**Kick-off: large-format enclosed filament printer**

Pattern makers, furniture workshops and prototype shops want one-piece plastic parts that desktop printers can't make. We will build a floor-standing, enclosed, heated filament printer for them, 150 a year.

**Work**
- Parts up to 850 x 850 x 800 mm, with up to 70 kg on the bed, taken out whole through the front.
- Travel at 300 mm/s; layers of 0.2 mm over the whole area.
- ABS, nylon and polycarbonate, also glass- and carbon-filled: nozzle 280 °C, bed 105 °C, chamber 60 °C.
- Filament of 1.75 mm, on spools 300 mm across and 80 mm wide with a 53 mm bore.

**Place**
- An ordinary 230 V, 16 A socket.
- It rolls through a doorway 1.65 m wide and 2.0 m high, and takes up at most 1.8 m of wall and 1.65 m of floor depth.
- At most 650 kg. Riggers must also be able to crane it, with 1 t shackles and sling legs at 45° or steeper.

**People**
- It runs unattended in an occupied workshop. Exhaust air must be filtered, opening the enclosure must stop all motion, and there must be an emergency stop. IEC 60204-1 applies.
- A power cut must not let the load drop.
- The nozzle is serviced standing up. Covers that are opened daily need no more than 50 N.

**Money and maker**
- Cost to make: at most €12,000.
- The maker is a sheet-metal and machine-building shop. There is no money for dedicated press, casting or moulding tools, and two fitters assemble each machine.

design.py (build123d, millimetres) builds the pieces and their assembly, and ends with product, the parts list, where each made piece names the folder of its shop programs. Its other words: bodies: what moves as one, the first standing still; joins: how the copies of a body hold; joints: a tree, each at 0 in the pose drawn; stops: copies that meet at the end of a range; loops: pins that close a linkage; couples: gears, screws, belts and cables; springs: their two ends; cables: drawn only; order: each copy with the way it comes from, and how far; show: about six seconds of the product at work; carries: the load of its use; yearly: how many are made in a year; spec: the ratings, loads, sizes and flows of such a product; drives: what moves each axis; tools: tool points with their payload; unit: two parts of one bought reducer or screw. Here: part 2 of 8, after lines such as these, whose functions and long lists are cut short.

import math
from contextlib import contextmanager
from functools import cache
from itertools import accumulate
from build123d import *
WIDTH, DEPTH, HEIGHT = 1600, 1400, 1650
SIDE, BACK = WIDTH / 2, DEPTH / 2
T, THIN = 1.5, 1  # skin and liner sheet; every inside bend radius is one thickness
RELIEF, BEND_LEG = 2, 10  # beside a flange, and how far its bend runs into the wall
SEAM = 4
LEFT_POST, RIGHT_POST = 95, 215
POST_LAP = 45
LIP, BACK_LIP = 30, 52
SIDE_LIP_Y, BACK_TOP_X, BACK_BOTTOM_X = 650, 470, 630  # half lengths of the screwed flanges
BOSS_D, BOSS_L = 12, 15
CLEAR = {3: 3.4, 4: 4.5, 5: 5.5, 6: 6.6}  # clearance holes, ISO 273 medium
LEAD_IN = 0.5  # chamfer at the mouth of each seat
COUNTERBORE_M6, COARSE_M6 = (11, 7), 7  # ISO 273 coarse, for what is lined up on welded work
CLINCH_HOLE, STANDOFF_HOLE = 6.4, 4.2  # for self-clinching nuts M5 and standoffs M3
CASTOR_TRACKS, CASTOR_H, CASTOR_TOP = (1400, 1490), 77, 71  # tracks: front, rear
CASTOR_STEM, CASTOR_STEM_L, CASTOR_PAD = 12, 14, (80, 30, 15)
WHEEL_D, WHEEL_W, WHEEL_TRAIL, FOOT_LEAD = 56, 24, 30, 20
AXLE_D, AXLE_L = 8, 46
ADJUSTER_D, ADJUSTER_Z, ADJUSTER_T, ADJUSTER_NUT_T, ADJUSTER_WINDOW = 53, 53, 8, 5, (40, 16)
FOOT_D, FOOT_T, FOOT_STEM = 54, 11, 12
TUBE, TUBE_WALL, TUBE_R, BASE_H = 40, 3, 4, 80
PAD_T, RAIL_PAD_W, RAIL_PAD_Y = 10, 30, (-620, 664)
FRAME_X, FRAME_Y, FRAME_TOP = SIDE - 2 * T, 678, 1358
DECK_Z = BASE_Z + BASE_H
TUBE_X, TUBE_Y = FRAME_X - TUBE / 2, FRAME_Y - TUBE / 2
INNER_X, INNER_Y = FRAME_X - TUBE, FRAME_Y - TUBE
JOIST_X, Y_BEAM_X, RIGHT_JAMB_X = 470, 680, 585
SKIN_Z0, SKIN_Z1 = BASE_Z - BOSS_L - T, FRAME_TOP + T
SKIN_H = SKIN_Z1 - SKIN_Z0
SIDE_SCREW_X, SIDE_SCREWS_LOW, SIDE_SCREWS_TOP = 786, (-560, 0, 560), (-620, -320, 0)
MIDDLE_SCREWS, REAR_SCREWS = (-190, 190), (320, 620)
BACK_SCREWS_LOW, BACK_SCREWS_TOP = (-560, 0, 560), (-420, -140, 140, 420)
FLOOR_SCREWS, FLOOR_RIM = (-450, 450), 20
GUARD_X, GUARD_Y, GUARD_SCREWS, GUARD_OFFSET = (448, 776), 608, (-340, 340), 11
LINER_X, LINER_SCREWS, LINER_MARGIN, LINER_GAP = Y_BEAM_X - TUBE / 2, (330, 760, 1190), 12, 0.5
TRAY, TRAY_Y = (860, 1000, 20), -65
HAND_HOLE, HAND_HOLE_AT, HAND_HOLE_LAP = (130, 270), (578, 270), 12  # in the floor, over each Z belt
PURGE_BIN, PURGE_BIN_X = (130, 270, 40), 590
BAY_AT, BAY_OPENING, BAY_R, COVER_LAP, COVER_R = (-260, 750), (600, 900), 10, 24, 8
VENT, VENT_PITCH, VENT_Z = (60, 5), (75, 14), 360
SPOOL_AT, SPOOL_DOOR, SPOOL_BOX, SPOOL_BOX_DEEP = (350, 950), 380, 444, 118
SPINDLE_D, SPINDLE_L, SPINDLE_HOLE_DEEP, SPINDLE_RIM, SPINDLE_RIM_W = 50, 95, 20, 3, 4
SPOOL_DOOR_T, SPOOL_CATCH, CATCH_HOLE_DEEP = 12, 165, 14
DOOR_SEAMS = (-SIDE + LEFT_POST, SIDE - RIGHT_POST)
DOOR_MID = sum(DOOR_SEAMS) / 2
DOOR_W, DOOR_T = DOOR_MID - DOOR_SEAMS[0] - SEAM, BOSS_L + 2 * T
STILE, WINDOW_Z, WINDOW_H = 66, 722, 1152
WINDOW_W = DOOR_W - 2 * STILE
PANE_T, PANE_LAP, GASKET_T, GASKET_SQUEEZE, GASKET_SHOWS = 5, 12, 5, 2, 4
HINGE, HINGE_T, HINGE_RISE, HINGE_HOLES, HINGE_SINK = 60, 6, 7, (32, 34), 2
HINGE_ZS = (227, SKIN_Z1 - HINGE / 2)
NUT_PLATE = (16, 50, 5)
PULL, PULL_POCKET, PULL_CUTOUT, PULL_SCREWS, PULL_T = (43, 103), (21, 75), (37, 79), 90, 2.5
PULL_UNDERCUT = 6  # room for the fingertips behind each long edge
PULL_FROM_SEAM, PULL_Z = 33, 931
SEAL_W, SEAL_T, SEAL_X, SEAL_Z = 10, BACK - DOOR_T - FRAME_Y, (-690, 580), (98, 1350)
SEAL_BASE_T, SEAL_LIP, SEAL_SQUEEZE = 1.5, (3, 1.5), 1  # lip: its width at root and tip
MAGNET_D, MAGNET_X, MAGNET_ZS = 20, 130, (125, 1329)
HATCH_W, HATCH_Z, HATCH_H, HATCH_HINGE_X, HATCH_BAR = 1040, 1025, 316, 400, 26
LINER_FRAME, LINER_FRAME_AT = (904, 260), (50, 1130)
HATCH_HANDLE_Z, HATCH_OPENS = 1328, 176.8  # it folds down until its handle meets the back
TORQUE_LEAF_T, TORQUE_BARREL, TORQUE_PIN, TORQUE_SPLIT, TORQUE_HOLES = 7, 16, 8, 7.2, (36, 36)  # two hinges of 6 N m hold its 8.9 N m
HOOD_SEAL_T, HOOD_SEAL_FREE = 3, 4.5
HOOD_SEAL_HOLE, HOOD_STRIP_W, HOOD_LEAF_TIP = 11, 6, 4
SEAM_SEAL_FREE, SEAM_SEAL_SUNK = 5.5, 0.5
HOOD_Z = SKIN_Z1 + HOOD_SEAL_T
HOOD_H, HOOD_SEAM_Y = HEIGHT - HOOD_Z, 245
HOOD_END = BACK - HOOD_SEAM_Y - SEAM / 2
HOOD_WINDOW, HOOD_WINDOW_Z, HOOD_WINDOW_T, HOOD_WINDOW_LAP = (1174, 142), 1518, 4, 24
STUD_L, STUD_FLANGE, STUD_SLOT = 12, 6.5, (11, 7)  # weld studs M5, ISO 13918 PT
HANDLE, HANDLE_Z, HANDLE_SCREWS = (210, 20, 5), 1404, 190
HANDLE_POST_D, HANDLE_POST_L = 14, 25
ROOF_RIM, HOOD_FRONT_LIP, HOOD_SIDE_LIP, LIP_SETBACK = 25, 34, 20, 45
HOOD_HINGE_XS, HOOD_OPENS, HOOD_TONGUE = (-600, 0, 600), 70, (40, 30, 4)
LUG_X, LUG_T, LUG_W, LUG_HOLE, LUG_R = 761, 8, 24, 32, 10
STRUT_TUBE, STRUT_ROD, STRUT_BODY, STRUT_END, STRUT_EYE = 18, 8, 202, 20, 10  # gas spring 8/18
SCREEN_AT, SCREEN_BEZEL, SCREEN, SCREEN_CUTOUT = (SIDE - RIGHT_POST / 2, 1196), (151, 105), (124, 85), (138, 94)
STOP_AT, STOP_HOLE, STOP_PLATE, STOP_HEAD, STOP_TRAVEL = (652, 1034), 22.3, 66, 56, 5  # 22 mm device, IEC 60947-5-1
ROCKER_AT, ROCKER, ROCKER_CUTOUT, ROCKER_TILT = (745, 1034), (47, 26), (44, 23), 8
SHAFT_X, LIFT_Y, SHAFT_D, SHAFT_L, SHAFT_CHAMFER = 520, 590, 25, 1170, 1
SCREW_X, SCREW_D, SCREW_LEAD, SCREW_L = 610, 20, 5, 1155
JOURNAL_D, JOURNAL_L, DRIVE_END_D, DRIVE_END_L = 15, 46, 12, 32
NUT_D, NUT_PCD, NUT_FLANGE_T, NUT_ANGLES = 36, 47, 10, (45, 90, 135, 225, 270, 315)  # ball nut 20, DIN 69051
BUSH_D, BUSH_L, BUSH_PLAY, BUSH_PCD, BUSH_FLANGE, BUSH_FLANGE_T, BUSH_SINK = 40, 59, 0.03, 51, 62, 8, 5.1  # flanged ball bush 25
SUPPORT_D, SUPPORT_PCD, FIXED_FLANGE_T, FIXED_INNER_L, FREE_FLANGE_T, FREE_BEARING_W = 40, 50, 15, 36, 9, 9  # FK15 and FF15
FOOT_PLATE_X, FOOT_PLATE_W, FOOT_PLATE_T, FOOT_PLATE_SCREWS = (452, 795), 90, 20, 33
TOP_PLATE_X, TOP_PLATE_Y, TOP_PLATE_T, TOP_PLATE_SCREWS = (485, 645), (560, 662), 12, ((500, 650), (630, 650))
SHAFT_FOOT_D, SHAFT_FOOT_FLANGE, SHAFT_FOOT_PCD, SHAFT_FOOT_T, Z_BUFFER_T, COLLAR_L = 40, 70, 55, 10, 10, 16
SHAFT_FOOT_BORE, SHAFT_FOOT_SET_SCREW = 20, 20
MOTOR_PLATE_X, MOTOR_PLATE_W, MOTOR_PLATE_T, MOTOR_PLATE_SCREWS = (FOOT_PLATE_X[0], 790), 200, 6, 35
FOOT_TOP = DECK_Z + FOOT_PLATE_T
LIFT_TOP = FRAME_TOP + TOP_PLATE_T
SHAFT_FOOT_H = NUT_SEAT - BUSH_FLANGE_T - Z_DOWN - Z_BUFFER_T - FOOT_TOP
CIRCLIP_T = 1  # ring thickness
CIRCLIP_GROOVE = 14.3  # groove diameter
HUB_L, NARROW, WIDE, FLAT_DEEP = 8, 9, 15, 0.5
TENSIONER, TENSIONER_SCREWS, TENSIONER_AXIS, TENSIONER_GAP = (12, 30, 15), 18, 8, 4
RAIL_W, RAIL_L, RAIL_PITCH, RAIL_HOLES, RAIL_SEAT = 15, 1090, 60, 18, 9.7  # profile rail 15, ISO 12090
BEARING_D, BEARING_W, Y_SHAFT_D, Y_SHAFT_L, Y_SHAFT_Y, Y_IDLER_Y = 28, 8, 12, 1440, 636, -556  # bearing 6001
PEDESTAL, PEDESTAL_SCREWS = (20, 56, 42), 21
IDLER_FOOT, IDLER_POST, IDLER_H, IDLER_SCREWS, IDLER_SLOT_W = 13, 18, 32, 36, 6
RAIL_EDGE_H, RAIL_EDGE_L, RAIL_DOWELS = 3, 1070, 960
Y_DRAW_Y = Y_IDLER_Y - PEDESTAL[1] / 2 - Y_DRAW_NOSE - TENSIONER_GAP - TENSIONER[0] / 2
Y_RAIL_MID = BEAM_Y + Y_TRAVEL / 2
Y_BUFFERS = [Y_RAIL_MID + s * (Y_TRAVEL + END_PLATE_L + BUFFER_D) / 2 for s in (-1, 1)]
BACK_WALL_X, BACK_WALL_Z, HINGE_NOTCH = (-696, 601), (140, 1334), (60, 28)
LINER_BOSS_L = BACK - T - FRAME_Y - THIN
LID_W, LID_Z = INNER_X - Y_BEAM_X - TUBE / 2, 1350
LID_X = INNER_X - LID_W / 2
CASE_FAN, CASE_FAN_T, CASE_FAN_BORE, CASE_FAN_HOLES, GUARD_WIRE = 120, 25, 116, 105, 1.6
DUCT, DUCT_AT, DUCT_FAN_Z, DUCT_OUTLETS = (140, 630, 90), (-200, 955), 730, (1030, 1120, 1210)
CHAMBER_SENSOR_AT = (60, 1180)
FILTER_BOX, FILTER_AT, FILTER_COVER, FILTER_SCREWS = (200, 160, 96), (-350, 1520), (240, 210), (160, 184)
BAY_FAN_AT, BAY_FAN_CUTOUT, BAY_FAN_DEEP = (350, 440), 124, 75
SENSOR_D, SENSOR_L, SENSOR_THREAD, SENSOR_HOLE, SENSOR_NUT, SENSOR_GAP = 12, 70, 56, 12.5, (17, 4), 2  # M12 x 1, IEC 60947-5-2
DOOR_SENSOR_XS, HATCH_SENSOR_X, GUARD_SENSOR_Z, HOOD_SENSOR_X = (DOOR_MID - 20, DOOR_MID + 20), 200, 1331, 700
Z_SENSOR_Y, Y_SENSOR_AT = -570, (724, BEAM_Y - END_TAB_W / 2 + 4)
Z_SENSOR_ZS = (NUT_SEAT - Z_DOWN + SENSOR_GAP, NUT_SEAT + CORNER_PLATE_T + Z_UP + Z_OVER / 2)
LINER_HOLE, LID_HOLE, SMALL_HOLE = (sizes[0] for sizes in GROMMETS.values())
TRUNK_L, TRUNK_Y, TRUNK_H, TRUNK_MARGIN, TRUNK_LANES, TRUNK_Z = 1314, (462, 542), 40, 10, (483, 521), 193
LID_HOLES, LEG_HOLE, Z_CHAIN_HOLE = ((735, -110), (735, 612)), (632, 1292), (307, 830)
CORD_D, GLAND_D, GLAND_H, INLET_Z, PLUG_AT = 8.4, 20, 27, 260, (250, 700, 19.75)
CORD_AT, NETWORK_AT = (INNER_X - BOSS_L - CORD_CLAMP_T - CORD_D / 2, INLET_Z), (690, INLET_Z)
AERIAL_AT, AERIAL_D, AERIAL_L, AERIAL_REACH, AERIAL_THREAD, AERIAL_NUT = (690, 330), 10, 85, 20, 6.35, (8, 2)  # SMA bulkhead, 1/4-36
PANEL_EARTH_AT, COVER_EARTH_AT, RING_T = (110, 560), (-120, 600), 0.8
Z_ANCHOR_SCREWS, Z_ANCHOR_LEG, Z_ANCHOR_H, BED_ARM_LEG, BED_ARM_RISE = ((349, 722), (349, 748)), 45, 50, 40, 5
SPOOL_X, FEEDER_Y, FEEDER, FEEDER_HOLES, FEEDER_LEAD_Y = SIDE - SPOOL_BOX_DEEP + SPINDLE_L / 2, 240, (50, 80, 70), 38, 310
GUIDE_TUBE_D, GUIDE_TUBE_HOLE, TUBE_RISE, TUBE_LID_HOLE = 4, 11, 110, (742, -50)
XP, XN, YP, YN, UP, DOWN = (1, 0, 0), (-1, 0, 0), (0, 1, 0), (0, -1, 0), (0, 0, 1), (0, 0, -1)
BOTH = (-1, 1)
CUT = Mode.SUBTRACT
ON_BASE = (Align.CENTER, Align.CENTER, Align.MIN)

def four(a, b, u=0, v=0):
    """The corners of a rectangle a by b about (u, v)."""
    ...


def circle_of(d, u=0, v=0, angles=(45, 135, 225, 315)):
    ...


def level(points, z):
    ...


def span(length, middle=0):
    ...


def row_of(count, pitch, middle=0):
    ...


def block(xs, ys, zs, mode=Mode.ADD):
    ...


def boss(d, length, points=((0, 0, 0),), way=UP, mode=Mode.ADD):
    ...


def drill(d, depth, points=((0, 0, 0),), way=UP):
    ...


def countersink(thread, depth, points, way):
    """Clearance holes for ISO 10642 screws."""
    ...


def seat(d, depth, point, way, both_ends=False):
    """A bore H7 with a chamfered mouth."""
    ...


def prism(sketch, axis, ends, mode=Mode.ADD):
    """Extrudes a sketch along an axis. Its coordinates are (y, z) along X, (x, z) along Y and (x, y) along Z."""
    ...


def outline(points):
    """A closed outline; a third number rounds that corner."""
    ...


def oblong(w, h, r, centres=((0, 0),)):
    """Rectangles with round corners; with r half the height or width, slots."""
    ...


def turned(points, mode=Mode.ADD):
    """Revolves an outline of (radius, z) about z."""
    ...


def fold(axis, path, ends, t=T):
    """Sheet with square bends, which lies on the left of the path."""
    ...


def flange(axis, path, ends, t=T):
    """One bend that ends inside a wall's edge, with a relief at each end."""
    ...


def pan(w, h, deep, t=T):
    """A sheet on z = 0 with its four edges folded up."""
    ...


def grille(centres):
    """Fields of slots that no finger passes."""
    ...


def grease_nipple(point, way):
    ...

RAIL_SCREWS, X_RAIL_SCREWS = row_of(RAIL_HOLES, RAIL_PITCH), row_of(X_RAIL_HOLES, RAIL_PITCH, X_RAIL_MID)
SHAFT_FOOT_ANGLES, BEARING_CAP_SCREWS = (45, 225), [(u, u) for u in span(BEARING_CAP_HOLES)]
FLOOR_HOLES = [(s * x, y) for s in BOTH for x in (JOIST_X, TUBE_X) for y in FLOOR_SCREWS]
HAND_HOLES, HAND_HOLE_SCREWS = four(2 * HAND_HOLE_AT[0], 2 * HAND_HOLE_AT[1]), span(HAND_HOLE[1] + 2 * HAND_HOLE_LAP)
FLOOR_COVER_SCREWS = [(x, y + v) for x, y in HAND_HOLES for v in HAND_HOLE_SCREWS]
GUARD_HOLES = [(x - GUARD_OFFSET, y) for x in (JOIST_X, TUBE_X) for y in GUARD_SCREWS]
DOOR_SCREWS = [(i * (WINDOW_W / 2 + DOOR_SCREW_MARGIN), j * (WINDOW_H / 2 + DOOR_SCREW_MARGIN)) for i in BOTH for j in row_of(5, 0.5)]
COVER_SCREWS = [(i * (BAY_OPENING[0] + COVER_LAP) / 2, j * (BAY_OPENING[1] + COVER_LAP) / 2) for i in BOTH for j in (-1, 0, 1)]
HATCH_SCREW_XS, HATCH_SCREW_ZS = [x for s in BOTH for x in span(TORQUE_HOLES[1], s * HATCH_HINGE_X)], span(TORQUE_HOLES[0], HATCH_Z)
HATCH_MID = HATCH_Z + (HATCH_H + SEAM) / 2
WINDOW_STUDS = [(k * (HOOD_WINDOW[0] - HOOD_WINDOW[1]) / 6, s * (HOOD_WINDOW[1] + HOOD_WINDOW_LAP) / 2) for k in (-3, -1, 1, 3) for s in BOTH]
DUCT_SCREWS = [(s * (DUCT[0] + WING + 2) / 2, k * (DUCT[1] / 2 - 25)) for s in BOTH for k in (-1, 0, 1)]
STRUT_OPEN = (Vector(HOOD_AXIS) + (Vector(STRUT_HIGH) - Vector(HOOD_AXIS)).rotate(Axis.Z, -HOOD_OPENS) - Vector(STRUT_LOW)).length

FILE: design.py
def make_rail_pad():
    """Both are milled and tapped in one set-up, on the welded and stress-relieved frame, and masked for the coat."""
    with BuildPart() as p:
        block(span(RAIL_PAD_W), RAIL_PAD_Y, (0, PAD_T))
        block((RAIL_W / 2, RAIL_PAD_W / 2), span(RAIL_EDGE_L, Y_RAIL_MID), (PAD_T, PAD_T + RAIL_EDGE_H))  # the edge that the rail lies against
        drill(4, PAD_T, [(0, Y_RAIL_MID + y, 0) for y in RAIL_SCREWS])  # rail bed 15
        drill(5, PAD_T, [(0, y, 0) for y in (*Y_BUFFERS, *span(2 * PEDESTAL_SCREWS, Y_SHAFT_Y), *span(IDLER_SCREWS, Y_IDLER_Y))])
        drill(4, PAD_T, [(x, Y_DRAW_Y, 0) for x in span(TENSIONER_SCREWS)])
    return p.part


def make_castor_pad():
    with BuildPart() as p:
        Box(*CASTOR_PAD, align=ON_BASE)
        drill(CASTOR_STEM, CASTOR_PAD[2])
    return p.part


def make_weld_boss():
    with BuildPart() as p:
        boss(BOSS_D, BOSS_L)
        drill(5, BOSS_L)
    return p.part


def make_nut_plate():
    with BuildPart() as p:
        prism(oblong(*NUT_PLATE[:2], 2), "Z", (0, NUT_PLATE[2]))
        drill(5, NUT_PLATE[2], [(0, y, 0) for y in span(HINGE_HOLES[1])])
    return p.part


def make_strut_lug():
    with BuildPart() as p:
        prism(outline([(-LUG_W / 2, -LUG_HOLE), (LUG_W / 2, -LUG_HOLE), (LUG_W / 2, LUG_W / 2, LUG_R), (-LUG_W / 2, LUG_W / 2, LUG_R)]), "Z", span(LUG_T))
        drill(6, LUG_T, [(0, 0, -LUG_T / 2)])
    return p.part


def make_left_bay_lid():
    with BuildPart() as p:
        block(span(LID_W), span(2 * INNER_Y), (0, T))
    return p.part


def make_right_bay_lid():
    with BuildPart() as p:
        block(span(LID_W), span(2 * INNER_Y), (0, T))
        drill(LID_HOLE, T, [(x - LID_X, y, 0) for x, y in LID_HOLES])
        drill(SMALL_HOLE, T, [(TUBE_LID_HOLE[0] - LID_X, TUBE_LID_HOLE[1], 0)])
        drill(SENSOR_HOLE, T, [(Y_SENSOR_AT[0] - LID_X, Y_SENSOR_AT[1], 0)])
    return p.part


def back_wall(thick):
    """The chamber's back, round the hatch."""
    block(BACK_WALL_X, (0, thick), BACK_WALL_Z)
    block(span(HATCH_W + SEAM), (0, thick), (HATCH_Z, FRAME_TOP), CUT)


def make_back_liner():
    with BuildPart() as p:
        back_wall(THIN)
        drill(COARSE_M6, THIN, [(x, 0, HATCH_SCREW_ZS[0]) for x in HATCH_SCREW_XS], YP)
    return p.part


def make_liner_boss():
    """It takes a hinge's screw from outside, and the back liner's from inside."""
    with BuildPart() as p:
        boss(BOSS_D, LINER_BOSS_L)
        drill(6, LINER_BOSS_L)
    return p.part


def make_hatch_boss():
    """It takes a hinge's screw from outside, and the hatch frame's from inside."""
    with BuildPart() as p:
        boss(BOSS_D, BOSS_L)
        drill(6, BOSS_L)
    return p.part


def post(width, side):
    """A front post with its face on y = 0 and its door seam at x = 0."""
    path = [(side * SEAM / 2, BACK - FRAME_Y), (side * SEAM / 2, 0), (side * (width - T), 0), (side * (width - T), POST_LAP)]
    fold("Z", path[::side], (0, SKIN_H))
    drill(CLEAR[5], T, [(side * HINGE_HOLES[0] / 2, 0, z - SKIN_Z0) for mid in HINGE_ZS for z in span(HINGE_HOLES[1], mid)], YP)


def make_left_post():
    with BuildPart() as p:
        post(LEFT_POST, -1)
    return p.part


def make_control_post():
    with BuildPart() as p:
        post(RIGHT_POST, 1)
        for (x, z), (w, h) in ((SCREEN_AT, SCREEN_CUTOUT), (ROCKER_AT, ROCKER_CUTOUT)):
            block(span(w, x - DOOR_SEAMS[1]), (0, T), span(h, z - SKIN_Z0), CUT)
        drill(STOP_HOLE, T, [(STOP_AT[0] - DOOR_SEAMS[1], 0, STOP_AT[1] - SKIN_Z0)], YP)
    return p.part


# ---------------------------------------------------------------- Panels


def side_panel(side):
    """A side wall with its outer face on x = 0. Its top flange is slotted round the hood's spacers, so it slides out with the hood in place."""
    screw_x = side * (SIDE_SCREW_X - SIDE)
    block((0, -side * T), span(DEPTH - 4 * T), (0, SKIN_H))
    flange("Y", [(-side * LIP, 0), (0, 0), (0, BEND_LEG)][::side], span(2 * SIDE_LIP_Y))
    flange("Y", [(0, SKIN_H - BEND_LEG), (0, SKIN_H), (-side * LIP, SKIN_H)][::side], span(2 * SIDE_LIP_Y))
    drill(CLEAR[5], T, [(screw_x, y, 0) for y in SIDE_SCREWS_LOW])
    drill(CLEAR[5], T, [(screw_x, y, SKIN_H) for y in SIDE_SCREWS_TOP], DOWN)
    prism(oblong(LIP + HOOD_SEAL_HOLE, HOOD_SEAL_HOLE, HOOD_SEAL_HOLE / 2, [(screw_x - side * LIP / 2, y) for y in MIDDLE_SCREWS + REAR_SCREWS]), "Z", (SKIN_H - T, SKIN_H), CUT)


def make_left_panel():
    with BuildPart() as p:
        side_panel(-1)
    return p.part


def make_right_panel():
    """With openings to the electrics and the spool"""
    bay_z, spool_z = BAY_AT[1] - SKIN_Z0, SPOOL_AT[1] - SKIN_Z0
    with BuildPart() as p:
        side_panel(1)
        prism(oblong(*BAY_OPENING, BAY_R, [(BAY_AT[0], bay_z)]), "X", (-T, 0), CUT)
        drill(CLINCH_HOLE, T, [(0, BAY_AT[0] + y, bay_z + z) for y, z in COVER_SCREWS], XN)
        block((-T, 0), span(SPOOL_DOOR + SEAM, SPOOL_AT[0]), span(SPOOL_DOOR + SEAM, spool_z), CUT)
        drill(CLEAR[5], T, [(0, SPOOL_AT[0] + (SPOOL_DOOR + SEAM + HINGE_HOLES[0]) / 2, z) for s in BOTH for z in span(HINGE_HOLES[1], spool_z + s * SPOOL_DOOR / 4)], XN)
        block((-T, 0), span(BAY_FAN_CUTOUT, BAY_FAN_AT[0]), span(BAY_FAN_CUTOUT, BAY_FAN_AT[1] - SKIN_Z0), CUT)
        drill(CLEAR[5], T, [(0, PANEL_EARTH_AT[0], PANEL_EARTH_AT[1] - SKIN_Z0)], XN)
    return p.part


def make_back_panel():
    with BuildPart() as p:
        fold("Z", [(SIDE - T, -POST_LAP), (SIDE - T, 0), (T - SIDE, 0), (T - SIDE, -POST_LAP)], (0, SKIN_H))
        flange("X", [(-BACK_LIP, 0), (0, 0), (0, BEND_LEG)], span(2 * BACK_BOTTOM_X))
        flange("X", [(0, SKIN_H - BEND_LEG), (0, SKIN_H), (-BACK_LIP, SKIN_H)], span(2 * BACK_TOP_X))
        block(span(HATCH_W + SEAM), (-T, 0), (HATCH_Z - SKIN_Z0, HATCH_Z + HATCH_H + SEAM - SKIN_Z0), CUT)
        drill(CLEAR[5], T, [(x, TUBE_Y - BACK, 0) for x in BACK_SCREWS_LOW])
        drill(CLEAR[5], T, [(x, TUBE_Y - BACK, SKIN_H) for x in BACK_SCREWS_TOP], DOWN)
        drill(CLEAR[6], T, [(x, 0, HATCH_SCREW_ZS[0] - SKIN_Z0) for x in HATCH_SCREW_XS], YN)
        drill(GLAND_D + 0.3, T, [(x, 0, z - SKIN_Z0) for x, z in (CORD_AT, NETWORK_AT)], YN)
        drill(CLEAR[6], T, [(AERIAL_AT[0], 0, AERIAL_AT[1] - SKIN_Z0)], YN)
    return p.part


def make_hatch_skin():
    with BuildPart() as p:
        pan(HATCH_W, HATCH_H, DOOR_T)
        drill(CLEAR[6], T, [(x, HATCH_SCREW_ZS[1] - HATCH_MID, 0) for x in HATCH_SCREW_XS])
        drill(CLINCH_HOLE, T, [(x, HATCH_HANDLE_Z - HATCH_MID, 0) for x in span(HANDLE_SCREWS)])
    return p.part


def field_frame(w, h, count):
    """A flat frame round a row of equal fields."""
    pitch = (w - HATCH_BAR) / count
    block(span(w), span(h), (0, T))
    prism(oblong(pitch - HATCH_BAR, h - 2 * HATCH_BAR, 4, [(u, 0) for u in row_of(count, pitch)]), "Z", (0, T), CUT)


def make_hatch_frame():
    with BuildPart() as p:
        field_frame(HATCH_W - 2 * T, HATCH_H - 2 * T, 3)
        drill(CLEAR[6], T, [(x, HATCH_SCREW_ZS[1] - HATCH_MID, 0) for x in HATCH_SCREW_XS])
    return p.part


def make_liner_frame():
    with BuildPart() as p:
        field_frame(*LINER_FRAME, 2)
    return p.part


def make_floor():
    edge, notch = INNER_Y - 1, GUARD_X[0]
    with BuildPart() as p:
        fold("X", [(edge, -FLOOR_RIM), (edge, 0), (-edge, 0), (-edge, -FLOOR_RIM)], span(2 * notch))
        block(span(2 * FOOT_PLATE_X[1]), span(2 * LIFT_Y - FOOT_PLATE_W - 2), (-T, 0))
        for s in BOTH:
            block((s * notch, s * SIDE), span(MOTOR_PLATE_W + 2), (-T, 0), CUT)
        drill(CLEAR[5], T, level(FLOOR_HOLES, -T))
        prism(oblong(*HAND_HOLE, BAY_R, HAND_HOLES), "Z", (-T, 0), CUT)
        drill(CLINCH_HOLE, T, level(FLOOR_COVER_SCREWS, -T))
    return p.part


def make_floor_cover():
    with BuildPart() as p:
        prism(oblong(HAND_HOLE[0] + 2 * HAND_HOLE_LAP, HAND_HOLE[1] + 4 * HAND_HOLE_LAP, COVER_R), "Z", (0, THIN))
        drill(CLEAR[5], THIN, [(0, y, 0) for y in HAND_HOLE_SCREWS])
    return p.part


def make_belt_guard():
    middle = sum(GUARD_X) / 2
    with BuildPart() as p:
        prism(oblong(GUARD_X[1] - GUARD_X[0], 2 * GUARD_Y, 5), "Z", (0, THIN))
        drill(CLEAR[5], THIN, [(x - middle, y, 0) for x, y in GUARD_HOLES])
    return p.part


def liner_holes(d, points):
    drill(d, THIN, [(0, y, z - DECK_Z) for y, z in points], XN)


def liner(screw_x):
    """A chamber wall with its outer face on x = 0 and legs toward -x; it stands over the floor and the lift's plates."""
    leg = screw_x + LINER_MARGIN
    fold("Z", [(-leg, -INNER_Y), (0, -INNER_Y), (0, INNER_Y), (-leg, INNER_Y)], (T + LINER_GAP, FRAME_TOP - TUBE - DECK_Z - LINER_GAP), THIN)
    block((-leg, 0), span(MOTOR_PLATE_W + 2), (0, MOTOR_PLATE_T + LINER_GAP), CUT)
    for s in BOTH:
        block((-leg, 0), (s * (LIFT_Y - FOOT_PLATE_W / 2 - 1), s * INNER_Y), (0, FOOT_PLATE_T + LINER_GAP), CUT)
        drill(CLEAR[5], THIN, [(-screw_x, s * INNER_Y, z - DECK_Z) for z in LINER_SCREWS], (0, -s, 0))
    liner_holes(LINER_HOLE, [(y, TRUNK_Z) for y in TRUNK_LANES])


def make_left_liner():
    y, z = DUCT_AT[0], DUCT_AT[1] - DECK_Z
    with BuildPart() as p:
        liner(TUBE / 2 + THIN)
        prism(grille([(y, v - DECK_Z) for v in DUCT_OUTLETS]), "X", (-THIN, 0), CUT)
        liner_holes(CASE_FAN_BORE, [(y, DUCT_FAN_Z)])
        liner_holes(CLEAR[4], four(CASE_FAN_HOLES, CASE_FAN_HOLES, y, DUCT_FAN_Z))
        drill(CLEAR[5], THIN, [(0, y + u, z + v) for u, v in DUCT_SCREWS], XN)
        liner_holes(CLEAR[5], Z_ANCHOR_SCREWS)
        liner_holes(LINER_HOLE, [Z_CHAIN_HOLE])
        liner_holes(SENSOR_HOLE, [CHAMBER_SENSOR_AT])
    return p.part


def make_right_liner():
    with BuildPart() as p:
        liner(LINER_X - RIGHT_JAMB_X)
        liner_holes(SENSOR_HOLE, [(Z_SENSOR_Y, z) for z in Z_SENSOR_ZS])
        drill(LINER_HOLE, 2 * INNER_Y, [(LEG_HOLE[0] - LINER_X, -INNER_Y, LEG_HOLE[1] - DECK_Z)], YP)
    return p.part


def make_debris_tray():
    with BuildPart() as p:
        pan(*TRAY, THIN)
    return p.part


def make_purge_bin():
    with BuildPart() as p:
        pan(*PURGE_BIN, THIN)
    return p.part


def make_electrics_cover():
    with BuildPart() as p:
        prism(oblong(BAY_OPENING[0] + 2 * COVER_LAP, BAY_OPENING[1] + 2 * COVER_LAP, COVER_R), "Z", (0, T))
        prism(oblong(*VENT, VENT[1] / 2, [(i * VENT_PITCH[0], VENT_Z + j * VENT_PITCH[1]) for i in range(-3, 4) for j in range(-3, 4)]), "Z", (0, T), CUT)
        drill(CLEAR[5], T, level(COVER_SCREWS, 0))
        drill(CLEAR[5], T, [(COVER_EARTH_AT[0] - BAY_AT[0], COVER_EARTH_AT[1] - BAY_AT[1], 0)])
    return p.part


def make_spool_box():
    with BuildPart() as p:
        pan(SPOOL_BOX, SPOOL_BOX, SPOOL_BOX_DEEP)
        drill(CLEAR[6], T)
        drill(CLEAR[4], T, [(-SPOOL_CATCH, SPOOL_CATCH, 0)])
        for d, ys in ((GUIDE_TUBE_HOLE, [FEEDER_Y]), (CLEAR[3], span(FEEDER_HOLES, FEEDER_Y)), (SMALL_HOLE, [FEEDER_LEAD_Y])):
            drill(d, T, [(y - SPOOL_AT[0], SPOOL_BOX / 2, T + SPINDLE_L / 2) for y in ys], YN)
    return p.part


def make_spool_spindle():
    r, rim, wide = SPINDLE_D / 2, SPINDLE_RIM, SPINDLE_RIM_W
    half = [(0, 0), (r, 0), (r, wide), (r - rim, wide + rim)]
    with BuildPart() as p:
        turned(half + [(u, SPINDLE_L - z) for u, z in half[::-1]])
        drill(6, SPINDLE_HOLE_DEEP)
    return p.part


def make_catch_post():
    length = SPOOL_BOX_DEEP - T - SEAL_T
    with BuildPart() as p:
        boss(BOSS_D, length)
        drill(4, CATCH_HOLE_DEEP)
        drill(4, CATCH_HOLE_DEEP, [(0, 0, length)], DOWN)
    return p.part


def pull_cutout(x, y):
    block(span(PULL_CUTOUT[0], x), span(PULL_CUTOUT[1], y), (0, T), CUT)
    drill(CLEAR[3], T, [(x, v, 0) for v in span(PULL_SCREWS, y)])


def make_spool_door():
    with BuildPart() as p:
        pan(SPOOL_DOOR, SPOOL_DOOR, SPOOL_DOOR_T)
        drill(CLEAR[5], T, [((HINGE_HOLES[0] - SPOOL_DOOR - SEAM) / 2, y, 0) for s in BOTH for y in span(HINGE_HOLES[1], s * SPOOL_DOOR / 4)])
        pull_cutout(SPOOL_DOOR / 2 - PULL_FROM_SEAM, 0)
    return p.part


# ---------------------------------------------------------------- Doors


@cache
def make_left_door_skin():
    """Its face lies on z = 0; y is up, and the hinges are at +x."""
    middle, seam = SKIN_Z0 + SKIN_H / 2, (DOOR_W + SEAM) / 2
    with BuildPart() as p:
        pan(DOOR_W, SKIN_H, DOOR_T)
        block(span(WINDOW_W), span(WINDOW_H, WINDOW_Z - middle), (0, T), CUT)
        drill(CLEAR[5], T, [(seam - HINGE_HOLES[0] / 2, y, 0) for z in HINGE_ZS for y in span(HINGE_HOLES[1], z - middle)])
        pull_cutout(PULL_FROM_SEAM - seam, PULL_Z - middle)
    return p.part


def make_right_door_skin():
    with BuildPart() as p:
        mirror(make_left_door_skin(), about=Plane.YZ, mode=Mode.REPLACE)
    return p.part


def make_door_frame():
    with BuildPart() as p:
        prism(oblong(DOOR_W - 2 * T - 1, SKIN_H - 2 * T - 1, 2), "Z", (0, T))
        block(span(WINDOW_W), span(WINDOW_H, WINDOW_Z - SKIN_Z0 - SKIN_H / 2), (0, T), CUT)
        drill(CLEAR[5], T, [(x, y + WINDOW_Z - SKIN_Z0 - SKIN_H / 2, 0) for x, y in DOOR_SCREWS])
    return p.part


def make_pane():
    with BuildPart() as p:
        prism(oblong(WINDOW_W + 2 * PANE_LAP, WINDOW_H + 2 * PANE_LAP, 3), "Z", (0, PANE_T))
    return p.part


def make_pane_gasket():
    with BuildPart() as p:
        prism(oblong(WINDOW_W + 2 * PANE_LAP, WINDOW_H + 2 * PANE_LAP, 3), "Z", (0, GASKET_T + GASKET_SQUEEZE))
        prism(oblong(WINDOW_W - 2 * GASKET_SHOWS, WINDOW_H - 2 * GASKET_SHOWS, 1), "Z", (0, GASKET_T + GASKET_SQUEEZE), CUT)
    return p.part


def make_door_seal():
    """Its lip leans outward and bends lightly, so that the magnets keep the doors shut on it."""
    w, h, (root, tip) = SEAL_X[1] - SEAL_X[0], SEAL_Z[1] - SEAL_Z[0], SEAL_LIP
    with BuildPart() as p:
        block(span(w), span(h), (0, SEAL_BASE_T))
        block(span(w - 2 * SEAL_W), span(h - 2 * SEAL_W), (0, SEAL_BASE_T), CUT)
        for insets, mode in (((SEAL_W - root, 0), Mode.ADD), ((SEAL_W, tip), CUT)):
            for z, inset in zip((SEAL_BASE_T, SEAL_T + SEAL_SQUEEZE), insets):
                with BuildSketch(Plane.XY.offset(z)):
                    Rectangle(w - 2 * inset, h - 2 * inset)
            loft(ruled=True, mode=mode)
    return p.part


def make_meeting_seal():
    """Glued to the left door's edge; the right door wipes over its lip."""
    high, (root, tip) = SEAM + SEAL_SQUEEZE, SEAL_LIP
    section = [(0, 0), (SEAL_BASE_T, 0), (high, SEAL_W - tip), (high, SEAL_W), (SEAL_BASE_T, root), (SEAL_BASE_T, SEAL_W), (0, SEAL_W)]
    with BuildPart() as p:
        prism(outline(section), "Z", span(SKIN_H - 4 * T))
    return p.part


def hinge_leaf(side):
    """Its back lies on z = 0, and the pin runs along y."""
    inner = HINGE_RISE + 0.5
    prism(oblong(HINGE / 2 - inner, HINGE, 2, [(side * (HINGE / 2 + inner) / 2, 0)]), "Z", (0, HINGE_T))
    for ends in ((-HINGE / 2, -12.2), (12.2, HINGE / 2)) if side < 0 else ((-12, 12),):
        boss(12, ends[1] - ends[0], [(0, ends[0], HINGE_RISE)], YP)
        block((0, side * (inner + 2)), ends, (1.5, HINGE_T))
    holes = [(side * HINGE_HOLES[0] / 2, y, HINGE_T) for y in span(HINGE_HOLES[1])]
    drill(CLEAR[5], HINGE_T, holes, DOWN)
    drill(10.5, HINGE_SINK, holes, DOWN)


def make_hinge_fixed_leaf():
    with BuildPart() as p:
        hinge_leaf(-1)
        boss(6, HINGE, [(0, -HINGE / 2, HINGE_RISE)], YP)
    return p.part


def make_hinge_moving_leaf():
    with BuildPart() as p:
        hinge_leaf(1)
        drill(6.1, HINGE, [(0, -HINGE / 2, HINGE_RISE)], YP)
    return p.part


def torque_leaf(side, ends):
    """Its back lies on z = 0, and its barrel runs along y between the ends."""
    rise = TORQUE_BARREL / 2
    inner = rise + 0.3
    prism(outline([(side * inner, -HINGE / 2), (side * HINGE / 2, -HINGE / 2, 3), (side * HINGE / 2, HINGE / 2, 3), (side * inner, HINGE / 2)]), "Z", (0, TORQUE_LEAF_T))
    block((0, side * inner), ends, (0, TORQUE_LEAF_T))
    boss(TORQUE_BARREL, ends[1] - ends[0], [(0, ends[0], rise)], YP)
    countersink(6, TORQUE_LEAF_T, [(side * TORQUE_HOLES[0] / 2, y, TORQUE_LEAF_T) for y in span(TORQUE_HOLES[1])], DOWN)


def make_torque_hinge_fixed_leaf():
    with BuildPart() as p:
        torque_leaf(-1, (-HINGE / 2, TORQUE_SPLIT))
        boss(TORQUE_PIN, HINGE / 2, [(0, 0, TORQUE_BARREL / 2)], YP)
    return p.part

def make_torque_hinge_moving_leaf():
    with BuildPart() as p:
        torque_leaf(1, (TORQUE_SPLIT + 0.2, HINGE / 2))
        drill(TORQUE_PIN + 0.04, HINGE / 2, [(0, 0, TORQUE_BARREL / 2)], YP)
    return p.part


def make_flush_pull():
    with BuildPart() as p:
        prism(oblong(*PULL, 2), "Z", (0, PULL_T))
        chamfer(p.edges().group_by(Axis.Z)[-1], 0.8)
        prism(oblong(PULL_CUTOUT[0] - 0.6, PULL_CUTOUT[1] - 0.6, 2), "Z", (-14, 0))
        prism(oblong(*PULL_POCKET, 1.5), "Z", (-12.5, PULL_T), CUT)
        prism(oblong(PULL_POCKET[0] + 2 * PULL_UNDERCUT, PULL_POCKET[1], 1.5), "Z", (-12.5, 0), CUT)
        countersink(3, PULL_T, [(0, y, PULL_T) for y in span(PULL_SCREWS)], DOWN)
    return p.part


def make_pot_magnet():
    with BuildPart() as p:
        boss(MAGNET_D, SEAL_T)
        countersink(4, SEAL_T, [(0, 0, SEAL_T)], DOWN)
    return p.part


# ---------------------------------------------------------------- Hood


def hood_wall(end_lip, side_lip):
    """An end of the hood: its face lies on y = 0 and its sides run toward +y."""
    fold("Z", [(-SIDE, HOOD_END), (-SIDE, 0), (SIDE, 0), (SIDE, HOOD_END)], (0, HOOD_H))
    flange("X", [(0, BEND_LEG), (0, 0), (end_lip, 0)], span(WIDTH - 2 * LIP_SETBACK))
    for s in BOTH:
        flange("Y", [(s * (SIDE - side_lip), 0), (s * SIDE, 0), (s * SIDE, BEND_LEG)][::s], (LIP_SETBACK, HOOD_END))


def make_hood_front():
    with BuildPart() as p:
        hood_wall(HOOD_FRONT_LIP, HOOD_SIDE_LIP)
        prism(oblong(*HOOD_TONGUE, [(HOOD_SENSOR_X, BACK - TUBE_Y)]), "Z", (0, T))  # tongue for the guard sensor
        prism(oblong(*HOOD_WINDOW, HOOD_WINDOW[1] / 2, [(0, HOOD_WINDOW_Z - HOOD_Z)]), "Y", (0, T), CUT)
        drill(CLEAR[5], T, [(x, 0, HANDLE_Z - HOOD_Z) for x in span(HANDLE_SCREWS, DOOR_MID)], YP)
    return p.part


def make_hood_rear():
    """With the opening for the filter"""
    x, z = -FILTER_AT[0], FILTER_AT[1] - HOOD_Z
    with BuildPart() as p:
        hood_wall(LIP, LIP)
        drill(CLEAR[5], T, [(s * SIDE_SCREW_X, BACK - y, 0) for s in BOTH for y in REAR_SCREWS])
        block(span(FILTER_BOX[0] - 2, x), (0, T), span(FILTER_BOX[1] - 2, z), CUT)
        drill(CLINCH_HOLE, T, [(u, 0, v) for u, v in four(*FILTER_SCREWS, x, z)], YP)
    return p.part


def make_hood_middle():
    half = HOOD_SEAM_Y - SEAM / 2
    with BuildPart() as p:
        fold("Y", [(SIDE - LIP, 0), (SIDE, 0), (SIDE, HOOD_H), (-SIDE, HOOD_H), (-SIDE, 0), (LIP - SIDE, 0)], span(2 * half))
        for s in BOTH:
            flange("X", [(s * half, HOOD_H - ROOF_RIM), (s * half, HOOD_H), (s * (half - BEND_LEG), HOOD_H)][::s], span(WIDTH - 2 * LIP_SETBACK))
        drill(CLEAR[5], T, [(s * SIDE_SCREW_X, y, 0) for s in BOTH for y in MIDDLE_SCREWS])
        drill(HOOD_SEAL_HOLE, T, [(s * SIDE_SCREW_X, SIDE_SCREWS_TOP[-1], 0) for s in BOTH])  # over the side panels' screws
        drill(CLEAR[5], T, [(x, HINGE_HOLES[0] / 2 - HOOD_SEAM_Y, HOOD_H) for mid in HOOD_HINGE_XS for x in span(HINGE_HOLES[1], mid)], DOWN)
    return p.part


def make_rear_roof():
    with BuildPart() as p:
        pan(WIDTH - 2 * T, HOOD_END - T, ROOF_RIM)
    return p.part


def make_front_roof():
    with BuildPart() as p:
        pan(WIDTH - 2 * T, HOOD_END - T, ROOF_RIM)
        drill(CLEAR[5], T, [(x, (HINGE_HOLES[0] - SEAM - HOOD_END + T) / 2, 0) for mid in HOOD_HINGE_XS for x in span(HINGE_HOLES[1], mid)])
    return p.part


def make_hood_window():
    w, h = (size + 2 * HOOD_WINDOW_LAP for size in HOOD_WINDOW)
    with BuildPart() as p:
        prism(oblong(w, h, h / 2), "Z", (0, HOOD_WINDOW_T))
        prism(oblong(*STUD_SLOT, STUD_SLOT[1] / 2, WINDOW_STUDS), "Z", (0, HOOD_WINDOW_T), CUT)  # slots let it grow when warm
    return p.part


def make_hood_handle():
    length, w, t = HANDLE
    with BuildPart() as p:
        prism(oblong(length, w, w / 2), "Z", (0, t))
        drill(CLEAR[5], t, [(x, 0, 0) for x in span(HANDLE_SCREWS)])
    return p.part


def make_handle_post():
    with BuildPart() as p:
        boss(HANDLE_POST_D, HANDLE_POST_L)
        drill(CLEAR[5], HANDLE_POST_L)
    return p.part


def make_hood_side_seal():
    """Under the hood's two fixed parts, which are screwed down on spacers."""
    with BuildPart() as p:
        block(span(2 * (SIDE - SIDE_SCREW_X) - 1), (-HOOD_SEAM_Y, BACK - 2 * T), (0, HOOD_SEAL_FREE))
        drill(HOOD_SEAL_HOLE, HOOD_SEAL_FREE, [(0, y, 0) for y in SIDE_SCREWS_TOP[-1:] + MIDDLE_SCREWS + REAR_SCREWS])
    return p.part


def make_hood_edge_seal():
    """Under the hood's front part: narrow, so that its weight squeezes it."""
    with BuildPart() as p:
        block(span(HOOD_STRIP_W), (2 * T - BACK, -HOOD_SEAM_Y), (0, HOOD_SEAL_FREE))
    return p.part


def make_hood_front_seal():
    """Glued on the frame, with a leaf that rises over the doors and is bent down by the hood."""
    high, root, t = HOOD_Z - FRAME_TOP + SEAL_SQUEEZE, BACK - FRAME_Y + 1, SEAL_BASE_T
    section = [(HOOD_LEAF_TIP, high), (HOOD_LEAF_TIP, high - t), (root, t), (root, 0), (HOOD_FRONT_LIP, 0), (HOOD_FRONT_LIP, 2 * t), (root, 2 * t)]
    with BuildPart() as p:
        prism(outline(section), "X", span(WIDTH - 2 * LIP))
    return p.part


def make_hood_seam_seal():
    """Sponge on each end of the hood's middle part; it fills the seam and covers the sheet's edge."""
    x, top = SIDE - SEAM_SEAL_SUNK, HOOD_H - SEAM_SEAL_SUNK
    half = [(x - SEAL_W, top - SEAL_W), (x - SEAL_W, T), (x, T), (x, top, 2 * T - SEAM_SEAL_SUNK)]
    with BuildPart() as p:
        prism(outline(half + [(-u, *more) for u, *more in half[::-1]]), "Y", (0, SEAM_SEAL_FREE))
        for s in BOTH:
            block((s * (SIDE - T - SEAL_BASE_T), s * (SIDE - T)), (-SEAL_W, 0), (SEAL_W, top - SEAL_W))
    return p.part


def make_hood_rear_seal():
    with BuildPart() as p:
        block(span(WIDTH - 2 * LIP), (-LIP, -1), (0, HOOD_SEAL_FREE))
    return p.part


def strut_eye():
    boss(16, STRUT_EYE, [(-STRUT_EYE / 2, 0, 0)], XP)
    block(span(STRUT_EYE), span(12), (0, STRUT_END))
    drill(8.1, STRUT_EYE, [(-STRUT_EYE / 2, 0, 0)], XP)


def make_gas_spring_tube():
    with BuildPart() as p:
        strut_eye()
        turned([(0, STRUT_END), (STRUT_TUBE / 2, STRUT_END, 1), (STRUT_TUBE / 2, STRUT_END + STRUT_BODY, 2), (0, STRUT_END + STRUT_BODY)])
        drill(STRUT_TUBE - 3, STRUT_BODY - 26, [(0, 0, STRUT_END + 6)])
        drill(STRUT_ROD + 0.1, 20, [(0, 0, STRUT_END + STRUT_BODY)], DOWN)
    return p.part


def make_gas_spring_rod():
    piston = STRUT_OPEN - STRUT_END - STRUT_BODY + 20
    with BuildPart() as p:
        strut_eye()
        boss(STRUT_ROD, piston - STRUT_END, [(0, 0, STRUT_END)])
        boss(STRUT_TUBE - 3.1, 8, [(0, 0, piston)])
    return p.part


# ---------------------------------------------------------------- Castors and controls


def make_castor_plate():
    r, tip = CASTOR_STEM / 2, CASTOR_H + CASTOR_STEM_L
    with BuildPart() as p:
        turned([(0, CASTOR_TOP - 4), (9, CASTOR_TOP - 4), (9, CASTOR_TOP - 2), (r, CASTOR_TOP - 2), (r, tip - 1), (r - 1, tip), (0, tip)])  # king pin and stem
        boss(46, 1.5, [(0, 0, CASTOR_TOP)])  # race
        hexagon(32, (CASTOR_TOP, CASTOR_H))
    return p.part


def make_castor_body():
    nose = WHEEL_TRAIL + 9
    with BuildPart() as p:
        for z, r in ((12, 33), (30, 35), (52, 33), (CASTOR_TOP, 28)):
            with BuildSketch(Plane.XY.offset(z)):
                with BuildLine():
                    Polyline((-FOOT_LEAD, -r), (nose, -21), (nose, 21), (-FOOT_LEAD, r))
                    ThreePointArc((-FOOT_LEAD, r), (-FOOT_LEAD - r, 0), (-FOOT_LEAD, -r))
                make_face()
        loft()
        prism(outline([(2, 11), (14, 16, 6), (24, 12.5, 6), (nose - 1, 12.5, 5), (nose - 1, 38, 10), (nose - 7, 52, 10), (nose - 3, CASTOR_TOP + 1), (60, CASTOR_TOP + 1), (60, 11)]), "Y", span(80), CUT)
        drill(WHEEL_D + 4, WHEEL_W + 0.6, [(WHEEL_TRAIL, -WHEEL_W / 2 - 0.3, WHEEL_D / 2)], YP)
        prism(oblong(*ADJUSTER_WINDOW, 3, [(-FOOT_LEAD, ADJUSTER_Z - 1)]), "Y", span(80), CUT)  # windows to the thumbwheel
        drill(12.1, 2, [(0, 0, CASTOR_TOP)], DOWN)
        drill(18.1, 2.1, [(0, 0, CASTOR_TOP - 1.95)], DOWN)
        drill(ADJUSTER_D + 1, ADJUSTER_NUT_T + ADJUSTER_T + 0.1, [(-FOOT_LEAD, 0, ADJUSTER_Z + ADJUSTER_T)], DOWN)
        drill(FOOT_STEM, ADJUSTER_Z, [(-FOOT_LEAD, 0, 0)])
        drill(AXLE_D, 2 * AXLE_L, [(WHEEL_TRAIL, -AXLE_L, WHEEL_D / 2)], YP)
    return p.part


def make_castor_axle():
    with BuildPart() as p:
        Cylinder(AXLE_D / 2, AXLE_L)
        chamfer(p.edges().filter_by(GeomType.CIRCLE), LEAD_IN)
    return p.part


def make_castor_wheel():
    with BuildPart() as p:
        turned([(4.05, -WHEEL_W / 2), (WHEEL_D / 2, -WHEEL_W / 2, 5), (WHEEL_D / 2, WHEEL_W / 2, 5), (4.05, WHEEL_W / 2)])
    return p.part


def make_castor_thumbwheel():
    with BuildPart() as p:
        boss(ADJUSTER_D, ADJUSTER_T)
        drill(6, ADJUSTER_T, level(circle_of(ADJUSTER_D + 4, angles=range(0, 360, 30)), 0))
        drill(FOOT_STEM, ADJUSTER_T)
    return p.part


def make_castor_nut():
    with BuildPart() as p:
        boss(ADJUSTER_D - 2, ADJUSTER_NUT_T)
        drill(4, ADJUSTER_NUT_T, level(circle_of(ADJUSTER_D - 2, angles=range(0, 360, 20)), 0))
        drill(FOOT_STEM, ADJUSTER_NUT_T)
    return p.part


def make_castor_foot():
    r, stem, top = FOOT_D / 2, FOOT_STEM / 2, ADJUSTER_Z + ADJUSTER_T
    with BuildPart() as p:
        turned([(0, 0), (r, 0, 5), (r, FOOT_T, 2), (stem, FOOT_T), (stem, top), (0, top)])
    return p.part


def snap_body(cutout, deep):
    """What stands behind a panel's face, with a snap wedge at each end."""
    w, h = cutout
    block(span(w - 0.3), span(h - 0.3), (-deep, 0))
    for s in BOTH:
        prism(outline([(s * (w / 2 - 0.2), -T), (s * (w / 2 + 0.6), -T), (s * (w / 2 - 0.2), -11)]), "Y", span(h / 2))


def make_screen_housing():
    with BuildPart() as p:
        prism(oblong(*SCREEN_BEZEL, 3), "Z", (0, 4))
        chamfer(p.edges().group_by(Axis.Z)[-1], 1.5)
        snap_body(SCREEN_CUTOUT, 20)
        block(span(SCREEN[0]), span(SCREEN[1]), (1, 4), CUT)
    return p.part


def make_screen_glass():
    with BuildPart() as p:
        block(span(SCREEN[0]), span(SCREEN[1]), (1, 2.5))
    return p.part


def make_stop_plate():
    with BuildPart() as p:
        turned([(STOP_HOLE / 2, 0), (STOP_PLATE / 2, 0), (STOP_PLATE / 2, 2, 1), (STOP_HOLE / 2, 2)])
    return p.part


def make_stop_body():
    with BuildPart() as p:
        turned([(0, -13), (11, -13), (11, 2), (15, 2), (15, 9), (0, 9)])
        drill(14.2, 2, [(0, 0, 7)])
        drill(18.2, STOP_TRAVEL + 8, [(0, 0, 7)], DOWN)
    return p.part


def make_stop_head():
    r, under = STOP_HEAD / 2, 9 + STOP_TRAVEL
    with BuildPart() as p:
        turned([(0, -1), (9, -1), (9, 7), (7, 7), (7, under), (16, under), (16, 8), (r, 8), (r, 15, 3), (21, 17), (20, 28, 4), (0, 28)])
        with BuildSketch(Plane.XY.offset(28)):  # finger grooves for the twist release
            for a in (0, 120, 240):
                SlotArc(CenterArc((0, 0), 11, a, 80), 2)
        extrude(amount=-0.7, mode=CUT)
    return p.part


def make_stop_nut():
    with BuildPart() as p:
        boss(29, 6, [(0, 0, -T)], DOWN)
        drill(3, 6, level(circle_of(29, angles=range(0, 360, 30)), -T), DOWN)
        drill(22, 6, [(0, 0, -T)], DOWN)
    return p.part


def make_stop_contacts():
    with BuildPart() as p:
        prism(oblong(29.5, 29.5, 2), "Z", (-19, -13))
        for s in BOTH:
            block(span(9.7, s * 5), span(38), (-47, -19))
    return p.part


def make_rocker_housing():
    w, h = ROCKER_CUTOUT
    sweep = (w / 2 - 2) * math.sin(math.radians(ROCKER_TILT)) + 2 * math.cos(math.radians(ROCKER_TILT))
    with BuildPart() as p:
        prism(oblong(*ROCKER, 1), "Z", (0, 2))
        snap_body(ROCKER_CUTOUT, 17)
        block(span(w - 2), span(h - 1.8), (-sweep, 2), CUT)
        drill(2.1, h - 0.8, [(0, 0.4 - h / 2, 0)], YP)
        for x, y in four(10, 11, -5):
            block(span(0.8, x), span(6.3, y), (-26, -17))  # push-on tabs 6.3
    return p.part


def make_rocker():
    half, h = ROCKER_CUTOUT[0] / 2 - 2, ROCKER_CUTOUT[1]
    with BuildPart() as p:
        prism(outline([(-half, -2), (half, -2), (half, 5.5), (0, 2.5), (-half, 5.5)]), "Y", span(h - 2.1))
        boss(2, h - 1, [(0, 0.5 - h / 2, 0)], YP)
    return p.part


# ---------------------------------------------------------------- Lift


def make_foot_plate():
    """About the ball screw's axis."""
    with BuildPart() as p:
        block([x - SCREW_X for x in FOOT_PLATE_X], span(FOOT_PLATE_W), (0, FOOT_PLATE_T))
        seat(SUPPORT_D, FOOT_PLATE_T, (0, 0, FOOT_PLATE_T), DOWN)  # FK15 mount
        drill(5, FOOT_PLATE_T, level(circle_of(SUPPORT_PCD), 0))
        drill(6, FOOT_PLATE_T, level(circle_of(SHAFT_FOOT_PCD, SHAFT_X - SCREW_X, 0, SHAFT_FOOT_ANGLES), 0))
        holes = [(x - SCREW_X, s * FOOT_PLATE_SCREWS, FOOT_PLATE_T) for x in (JOIST_X, TUBE_X) for s in BOTH]
        drill(COARSE_M6, FOOT_PLATE_T, holes, DOWN)
        drill(*COUNTERBORE_M6, holes, DOWN)
    return p.part


def make_top_plate():
    """About the ball screw's axis; turned over for the other hand."""
    low = -TOP_PLATE_T / 2
    with BuildPart() as p:
        block([x - SCREW_X for x in TOP_PLATE_X], [y - LIFT_Y for y in TOP_PLATE_Y], span(TOP_PLATE_T))
        seat(SUPPORT_D, TOP_PLATE_T, (0, 0, low), UP, both_ends=True)  # FF15 mount
        drill(5, TOP_PLATE_T, level(circle_of(SUPPORT_PCD), low))
        seat(SHAFT_D, TOP_PLATE_T, (SHAFT_X - SCREW_X, 0, low), UP, both_ends=True)
        drill(6, LIFT_Y - TOP_PLATE_Y[0], [(SHAFT_X - SCREW_X, 0, 0)], YN)
        drill(COARSE_M6, TOP_PLATE_T, [(x - SCREW_X, y - LIFT_Y, low) for x, y in TOP_PLATE_SCREWS])
    return p.part


def make_shaft_foot():
    r, rim, top = SHAFT_FOOT_D / 2, SHAFT_FOOT_FLANGE / 2, SHAFT_FOOT_H
    with BuildPart() as p:
        turned([(0, 0), (rim, 0), (rim, SHAFT_FOOT_T - LEAD_IN), (rim - LEAD_IN, SHAFT_FOOT_T), (r, SHAFT_FOOT_T, 2), (r, top - LEAD_IN), (r - LEAD_IN, top), (0, top)])
        seat(SHAFT_D, FOOT_TOP + top - LIFT_TOP + SHAFT_L, (0, 0, top), DOWN)
        drill(SHAFT_FOOT_BORE, top)
        drill(6, r, [(0, 0, top - SHAFT_FOOT_SET_SCREW)], XN)
        drill(CLEAR[6], SHAFT_FOOT_T, level(circle_of(SHAFT_FOOT_PCD, angles=SHAFT_FOOT_ANGLES), 0))
    return p.part


def make_guide_shaft():
    with BuildPart() as p:
        boss(SHAFT_D, SHAFT_L)  # rod LM25, h6
        chamfer(p.edges().filter_by(GeomType.CIRCLE), SHAFT_CHAMFER)
    return p.part


def make_z_buffer():
    with BuildPart() as p:
        boss(SHAFT_FOOT_D, Z_BUFFER_T)
        drill(SHAFT_D + 1, Z_BUFFER_T)
    return p.part


def make_stop_collar():
    with BuildPart() as p:
        boss(40, COLLAR_L)  # DIN 705 A 25
        drill(SHAFT_D, COLLAR_L)
        drill(6, 20, [(0, 0, COLLAR_L / 2)], XN)
    return p.part


def make_ball_bush():
    with BuildPart() as p:
        boss(BUSH_FLANGE, BUSH_FLANGE_T, way=DOWN)
        boss(BUSH_D, BUSH_L - BUSH_FLANGE_T)
        drill(SHAFT_D + BUSH_PLAY, BUSH_L, [(0, 0, -BUSH_FLANGE_T)])
        drill(CLEAR[5], BUSH_FLANGE_T, level(circle_of(BUSH_PCD), -BUSH_FLANGE_T))
        drill(9, BUSH_SINK, level(circle_of(BUSH_PCD), -BUSH_FLANGE_T))
    return p.part


def make_ball_screw():
    with BuildPart() as p:
        boss(SCREW_D, SCREW_L)
        boss(JOURNAL_D, SCREW_L + JOURNAL_L + 13, [(0, 0, -JOURNAL_L)])
        drill(JOURNAL_D, CIRCLIP_T + 0.1, [(0, 0, SCREW_L + FREE_BEARING_W)])
        boss(CIRCLIP_GROOVE, CIRCLIP_T + 0.1, [(0, 0, SCREW_L + FREE_BEARING_W)])
        boss(DRIVE_END_D, DRIVE_END_L, [(0, 0, -JOURNAL_L)], DOWN)
        block((DRIVE_END_D / 2 - FLAT_DEEP, DRIVE_END_D), span(DRIVE_END_D), (-JOURNAL_L - DRIVE_END_L, -JOURNAL_L - 1), CUT)  # flat for the pulley
    return p.part


def make_ball_nut():
    with BuildPart() as p:
        boss(58, NUT_FLANGE_T, way=DOWN)
        block(span(44), span(58), (-NUT_FLANGE_T, 0), Mode.INTERSECT)
        boss(NUT_D, 51 - NUT_FLANGE_T)
        grease_nipple((0, -28.5, -NUT_FLANGE_T / 2), YN)
        drill(SCREW_D + 0.4, 51, [(0, 0, -NUT_FLANGE_T)])
        drill(CLEAR[6], NUT_FLANGE_T, level(circle_of(NUT_PCD, angles=NUT_ANGLES), 0), DOWN)
    return p.part
